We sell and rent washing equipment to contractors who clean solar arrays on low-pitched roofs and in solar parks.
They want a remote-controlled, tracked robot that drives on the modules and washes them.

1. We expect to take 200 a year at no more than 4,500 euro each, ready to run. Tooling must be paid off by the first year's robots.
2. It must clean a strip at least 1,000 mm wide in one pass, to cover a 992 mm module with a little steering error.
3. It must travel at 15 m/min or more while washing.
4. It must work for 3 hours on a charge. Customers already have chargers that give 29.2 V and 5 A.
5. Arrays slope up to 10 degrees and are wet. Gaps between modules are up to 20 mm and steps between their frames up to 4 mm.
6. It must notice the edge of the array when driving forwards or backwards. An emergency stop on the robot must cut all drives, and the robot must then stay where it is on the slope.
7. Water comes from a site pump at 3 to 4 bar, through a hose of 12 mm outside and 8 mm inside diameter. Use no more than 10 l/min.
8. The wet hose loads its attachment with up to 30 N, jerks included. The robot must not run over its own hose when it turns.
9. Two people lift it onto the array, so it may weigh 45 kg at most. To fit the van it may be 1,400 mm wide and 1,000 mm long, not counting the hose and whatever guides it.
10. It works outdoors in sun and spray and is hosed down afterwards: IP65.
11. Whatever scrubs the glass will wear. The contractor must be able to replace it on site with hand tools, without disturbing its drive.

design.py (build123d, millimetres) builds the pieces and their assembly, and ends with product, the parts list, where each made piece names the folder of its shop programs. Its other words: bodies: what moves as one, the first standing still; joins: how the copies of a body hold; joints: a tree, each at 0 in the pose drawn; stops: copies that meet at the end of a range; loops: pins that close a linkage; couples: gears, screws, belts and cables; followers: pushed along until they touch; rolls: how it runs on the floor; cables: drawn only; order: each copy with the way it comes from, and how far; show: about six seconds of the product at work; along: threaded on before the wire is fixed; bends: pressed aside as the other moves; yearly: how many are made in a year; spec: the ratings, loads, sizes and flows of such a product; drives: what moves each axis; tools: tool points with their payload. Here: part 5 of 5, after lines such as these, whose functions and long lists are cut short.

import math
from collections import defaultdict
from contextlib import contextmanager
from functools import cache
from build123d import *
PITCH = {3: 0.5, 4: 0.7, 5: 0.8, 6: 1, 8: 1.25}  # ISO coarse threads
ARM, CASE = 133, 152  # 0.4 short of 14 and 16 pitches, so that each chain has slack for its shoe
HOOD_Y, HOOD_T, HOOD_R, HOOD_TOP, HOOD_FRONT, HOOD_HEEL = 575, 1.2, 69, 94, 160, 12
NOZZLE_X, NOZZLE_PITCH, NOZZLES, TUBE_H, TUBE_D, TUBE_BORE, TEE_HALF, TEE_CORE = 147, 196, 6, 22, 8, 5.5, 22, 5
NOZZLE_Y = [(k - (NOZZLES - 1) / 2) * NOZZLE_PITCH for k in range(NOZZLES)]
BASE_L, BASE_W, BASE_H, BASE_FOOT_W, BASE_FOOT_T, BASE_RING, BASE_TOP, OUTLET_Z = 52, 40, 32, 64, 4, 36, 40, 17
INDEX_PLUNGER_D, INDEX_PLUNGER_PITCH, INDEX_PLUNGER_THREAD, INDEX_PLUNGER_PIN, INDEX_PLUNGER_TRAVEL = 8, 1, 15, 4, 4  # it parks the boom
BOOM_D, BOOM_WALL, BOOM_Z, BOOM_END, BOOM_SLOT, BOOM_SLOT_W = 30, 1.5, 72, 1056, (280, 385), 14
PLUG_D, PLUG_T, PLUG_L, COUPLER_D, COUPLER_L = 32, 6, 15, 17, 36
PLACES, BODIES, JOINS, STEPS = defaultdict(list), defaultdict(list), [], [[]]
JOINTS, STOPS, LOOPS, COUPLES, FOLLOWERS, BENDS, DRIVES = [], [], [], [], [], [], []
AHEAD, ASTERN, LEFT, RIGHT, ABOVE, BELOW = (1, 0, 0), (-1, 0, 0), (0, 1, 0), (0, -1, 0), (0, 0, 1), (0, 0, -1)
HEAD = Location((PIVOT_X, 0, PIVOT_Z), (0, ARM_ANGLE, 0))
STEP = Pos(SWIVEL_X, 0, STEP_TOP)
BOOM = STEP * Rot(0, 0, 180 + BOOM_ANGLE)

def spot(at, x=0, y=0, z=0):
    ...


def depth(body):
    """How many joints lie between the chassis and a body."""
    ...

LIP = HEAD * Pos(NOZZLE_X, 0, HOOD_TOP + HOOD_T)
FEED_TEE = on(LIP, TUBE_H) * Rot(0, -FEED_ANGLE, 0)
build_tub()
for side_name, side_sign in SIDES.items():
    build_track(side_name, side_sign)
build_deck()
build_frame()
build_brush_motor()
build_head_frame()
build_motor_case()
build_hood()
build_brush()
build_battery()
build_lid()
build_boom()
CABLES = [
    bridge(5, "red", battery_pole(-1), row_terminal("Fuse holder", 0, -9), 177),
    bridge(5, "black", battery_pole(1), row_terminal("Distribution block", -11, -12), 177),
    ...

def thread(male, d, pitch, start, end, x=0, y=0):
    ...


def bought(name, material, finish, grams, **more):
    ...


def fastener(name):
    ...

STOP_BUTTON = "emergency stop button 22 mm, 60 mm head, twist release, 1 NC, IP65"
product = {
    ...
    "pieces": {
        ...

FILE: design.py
        "Distribution block": bought("distribution block 40 A with micro blade fuses, 3 x 15 A and 1 x 2 A", "PA6", "grey plastic", 45),
        "Receiver": bought("radio receiver 2.4 GHz, 5 V 0.3 W, serial output", "ABS", "black plastic", 15),
        "Motor driver": bought("brushless motor driver 24 V 15 A with Hall inputs, current limit and a 0.5 A output for a holding brake", "aluminium", "black paint", 130),
        "Main switch": bought("main switch 22 mm, latching, 24 V 30 A, IP67", "stainless steel 304", "stainless steel", 45, threads=[thread(True, 22, 1, 0, -16)]),
        "Stop button": bought(STOP_BUTTON, "PA6", "white plastic", 45, threads=[thread(True, 22, 1, 0, -14)]),
        "Stop knob": bought(STOP_BUTTON, "PA6", "#d8202c plastic", 20),
        "Aerial": bought("low-profile aerial 2.4 GHz, M12 stud, IP67", "ABS", "black plastic", 20, threads=[thread(True, 12, 1.5, 0, -10)]),
        "Charging socket": bought("panel socket M12 for power, 2 poles, 63 V 12 A, with screw cap, IP67", "brass", "nickel", 22, threads=[thread(True, 12, 1.5, 0, -10)]),
        "Edge sensor": bought("ultrasonic sensor M18, 5 V 0.1 W, 30 to 300 mm, IP67", "brass", "nickel", 30, threads=[thread(True, 18, 1, 0, -14)]),
        "Cable gland": bought("dome gland M12 x 1.5 for 3 to 6.5 mm cable, nylon, IP68", "PA6", "black plastic", 4, threads=[thread(True, 12, 1.5, 0, -8)]),
        "Panel nut M8": bought("thin panel nut M8x1, hexagon 13, 4 thick, brass", "brass", "nickel", 3, threads=[thread(False, INDEX_PLUNGER_D, INDEX_PLUNGER_PITCH, 0, 4)]),
        "Panel nut M12": bought("thin panel nut M12x1.5, hexagon 15, 2.8 thick, brass", "brass", "nickel", 2, threads=[thread(False, 12, 1.5, 0, 2.8)]),
        "Panel nut M18": bought("thin panel nut M18x1, hexagon 24, 4 thick, brass", "brass", "nickel", 8.7, threads=[thread(False, 18, 1, 0, 4)]),
        "Panel nut M22": bought("thin panel nut M22x1, hexagon 25, 3 thick, brass", "brass", "nickel", 4, threads=[thread(False, 22, 1, 0, 3)]),
        "Hammer nut": bought("hammer nut for profile 20, slot 6, M5, steel", "mild steel", "zinc steel", 1, threads=[thread(False, 5, PITCH[5], 1.3, -3.1)]),
        "Blind rivet": bought("closed-end blind rivet 3.2 x 8, dome, aluminium, grip 2 to 3.5", "aluminium AlMg3.5", "aluminium", 0.3, set=True),
        "Standoff M4x14": bought("blind self-clinching standoff M4 x 14, for a 7.1 hole", "stainless steel 303", "stainless steel", 3.7, threads=[thread(False, 4, PITCH[4], 14, 7.5)]),
        "Standoff M3x10": {"bought": "STANDOFF M3x10"},
        "Stop pin": {"bought": "ISO2338 6x16"},
        "Key 4x4x25": bought("parallel key DIN6885 A 4 x 4 x 25, stainless steel", "stainless steel 316", "stainless steel", 3),
        "Key 4x4x14": bought("parallel key DIN6885 A 4 x 4 x 14, stainless steel", "stainless steel 316", "stainless steel", 1.7),
        "Circlip": bought("shaft circlip DIN 471 15 x 1, groove 14.3 x 1.1", "stainless spring steel", "stainless steel", 0.7),
        "Shim 12x18": bought("shim ring DIN 988 12 x 18 x 1", "stainless steel 304", "stainless steel", 1.1),
        "Large washer M5": bought("large washer ISO 7093 M5, 15 x 1", "stainless steel 304", "stainless steel", 1.2),
        "Large washer M8": bought("large washer ISO 7093 M8, 24 x 2", "stainless steel 304", "stainless steel", 6.3),
        "Washer M5": fastener("ISO7089 M5"),
        "Washer M6": fastener("ISO7089 M6"),
        "Socket screw M3x6": fastener("ISO4762 M3x6"),
        "Socket screw M4x8": fastener("ISO4762 M4x8"),
        "Socket screw M4x16": fastener("ISO4762 M4x16"),
        "Socket screw M5x8": fastener("ISO4762 M5x8"),
        "Socket screw M5x10": fastener("ISO4762 M5x10"),
        "Socket screw M5x12": fastener("ISO4762 M5x12"),
        "Socket screw M5x14": fastener("ISO4762 M5x14"),
        "Socket screw M5x16": fastener("ISO4762 M5x16"),
        "Socket screw M5x20": fastener("ISO4762 M5x20"),
        "Socket screw M5x25": fastener("ISO4762 M5x25"),
        "Socket screw M5x30": fastener("ISO4762 M5x30"),
        "Socket screw M5x35": fastener("ISO4762 M5x35"),
        "Socket screw M5x40": fastener("ISO4762 M5x40"),
        "Socket screw M5x45": fastener("ISO4762 M5x45"),
        "Socket screw M6x20": fastener("ISO4762 M6x20"),
        "Socket screw M8x30": fastener("ISO4762 M8x30"),
        "Socket screw M8x40": fastener("ISO4762 M8x40"),
        "Button screw M3x8": fastener("ISO7380 M3x8"),
        "Button screw M4x10": fastener("ISO7380 M4x10"),
        "Button screw M4x12": fastener("ISO7380 M4x12"),
        "Button screw M5x6": fastener("ISO7380 M5x6"),
        "Button screw M5x12": fastener("ISO7380 M5x12"),
        "Button screw M5x20": fastener("ISO7380 M5x20"),
        "Countersunk screw M5x16": fastener("ISO10642 M5x16"),
        "Countersunk screw M5x25": fastener("ISO10642 M5x25"),
        "Countersunk screw M5x65": fastener("ISO10642 M5x65"),
        "Hexagon bolt M6x20": fastener("ISO4017 M6x20"),
        "Hexagon bolt M8x45": fastener("ISO4017 M8x45"),
        "Set screw M5x8": fastener("ISO4026 M5x8"),
        "Set screw M6x6": fastener("ISO4026 M6x6"),
        "Lock nut M4": fastener("ISO10511 M4"),
        "Lock nut M5": fastener("ISO7040 M5"),
        "Lock nut M8": fastener("ISO7040 M8"),
        "Nut M8": fastener("ISO4032 M8"),
    },
    "bodies": dict(BODIES),
    # The seams of tub and lid are welded tight all along.
    # Housings, screws and fittings that pass through tub or lid are bedded in sealant, and pipe threads are sealed; neither is listed
    "joins": JOINS,
    "joints": sorted(JOINTS, key=lambda joint: depth(joint["moves"])),
    "stops": STOPS,
    "loops": LOOPS,
    "couples": COUPLES,
    "followers": FOLLOWERS,
    "bends": BENDS,
    "drives": DRIVES,
    "rolls": {"along": list(AHEAD), "wheels": [["right track", "Drive wheel-1"], ["left track", "Drive wheel-2"]]},
    "tools": [{"on": "Brush core-1", "at": spot(HEAD, ARM), "payload_kg": 0}],
    # Rails: battery 25.6 V, 40 A at most -> plugs -> 30 A fuse -> main switch -> distribution block (4 mm2 single cores).
    # Charge rail 29.2 V, 5 A: socket on the rear face -> 7.5 A fuse -> battery side of the main switch, and back by the block's minus (1.5 mm2); the lid stays shut.
    # Switched rail 25.6 V, 0.3 A: block -> 2 A fuse -> control board, whose converter gives 5 V, 0.5 A to processor, receiver and sensors.
    # Drive rail 25.6 V, 17 A rated and 32 A for seconds: block -> contactor -> block -> a 15 A fuse and 2 x 1.5 mm2 to each of three drivers.
    # Right and left track motor, 8.5 A peak, and brush motor, 15 A peak: one 15 A driver each; phases (3 x 1 mm2) and Hall sensors share one 6 mm cable.
    # Each driver takes speed and direction from the board by a 3 mm lead.
    # Right and left brake, 24 V 0.3 A to open and half the voltage to stay open: from their driver's brake output by a 2-core lead.
    # They hang on the drive rail, so the stop button, the main switch or the battery's protection lets their springs close them.
    # The stop button lies in series with the contactor's coil and the board's coil transistor (2-core leads), and so cuts all drives.
    # Each 2-core lead to the board has a plug of its own: supply JST XH, stop button Molex Micro-Fit 3.0 (AWG 24), coil JST PH (AWG 24)
    # Four edge sensors reach the board's inputs by 3-core leads through glands; the receiver by a 3-core lead, and its aerial by coaxial cable.
    # The last in the list is no cable but the 8 mm water tube from the swivel to the spray bar
    "cables": CABLES,
    "order": STEPS[0],
    "show": [{"move": {"brush": -360, "head": -20}, "seconds": 1},
             {"move": {"brush": -1080, "head": 0}, "seconds": 1},
             {"move": {"roll": 500, "brush": -3240, "boom": -32}, "seconds": 2.5, "steady": True},
             {"move": {"roll": 200, "brush": -4680, "boom": -90}, "seconds": 1.5, "steady": True}],
    "spec": {"grams": 35000, "volts": 25.6, "watts": 170, "run_hours": 3, "ip": 65,
             "loads": [{"on": "Boom plug-1", "newtons": 30, "way": list(BELOW)}, {"joint": "brush", "newton_metres": 7}, {"joint": "right track", "newton_metres": 12},
                       {"in": "Union head-1", "bar": 4}],  # the wet hose with a jerk, the drives' peaks, the water
             "flows": [{"of": "water", "bar": 4, "in": spot(BOOM, BOOM_END + PLUG_T + COUPLER_L - 2, 0, BOOM_Z), "out": spot(STEP, BASE_L / 2 + 10, 0, OUTLET_Z), "bore": 5},
                       {"of": "water", "bar": 4, "in": spot(FEED_TEE, z=TEE_HALF - 3), "out": spot(LIP, 0, NOZZLE_Y[0], -HOOD_T - 9.7), "bore": 1.2}]},
}
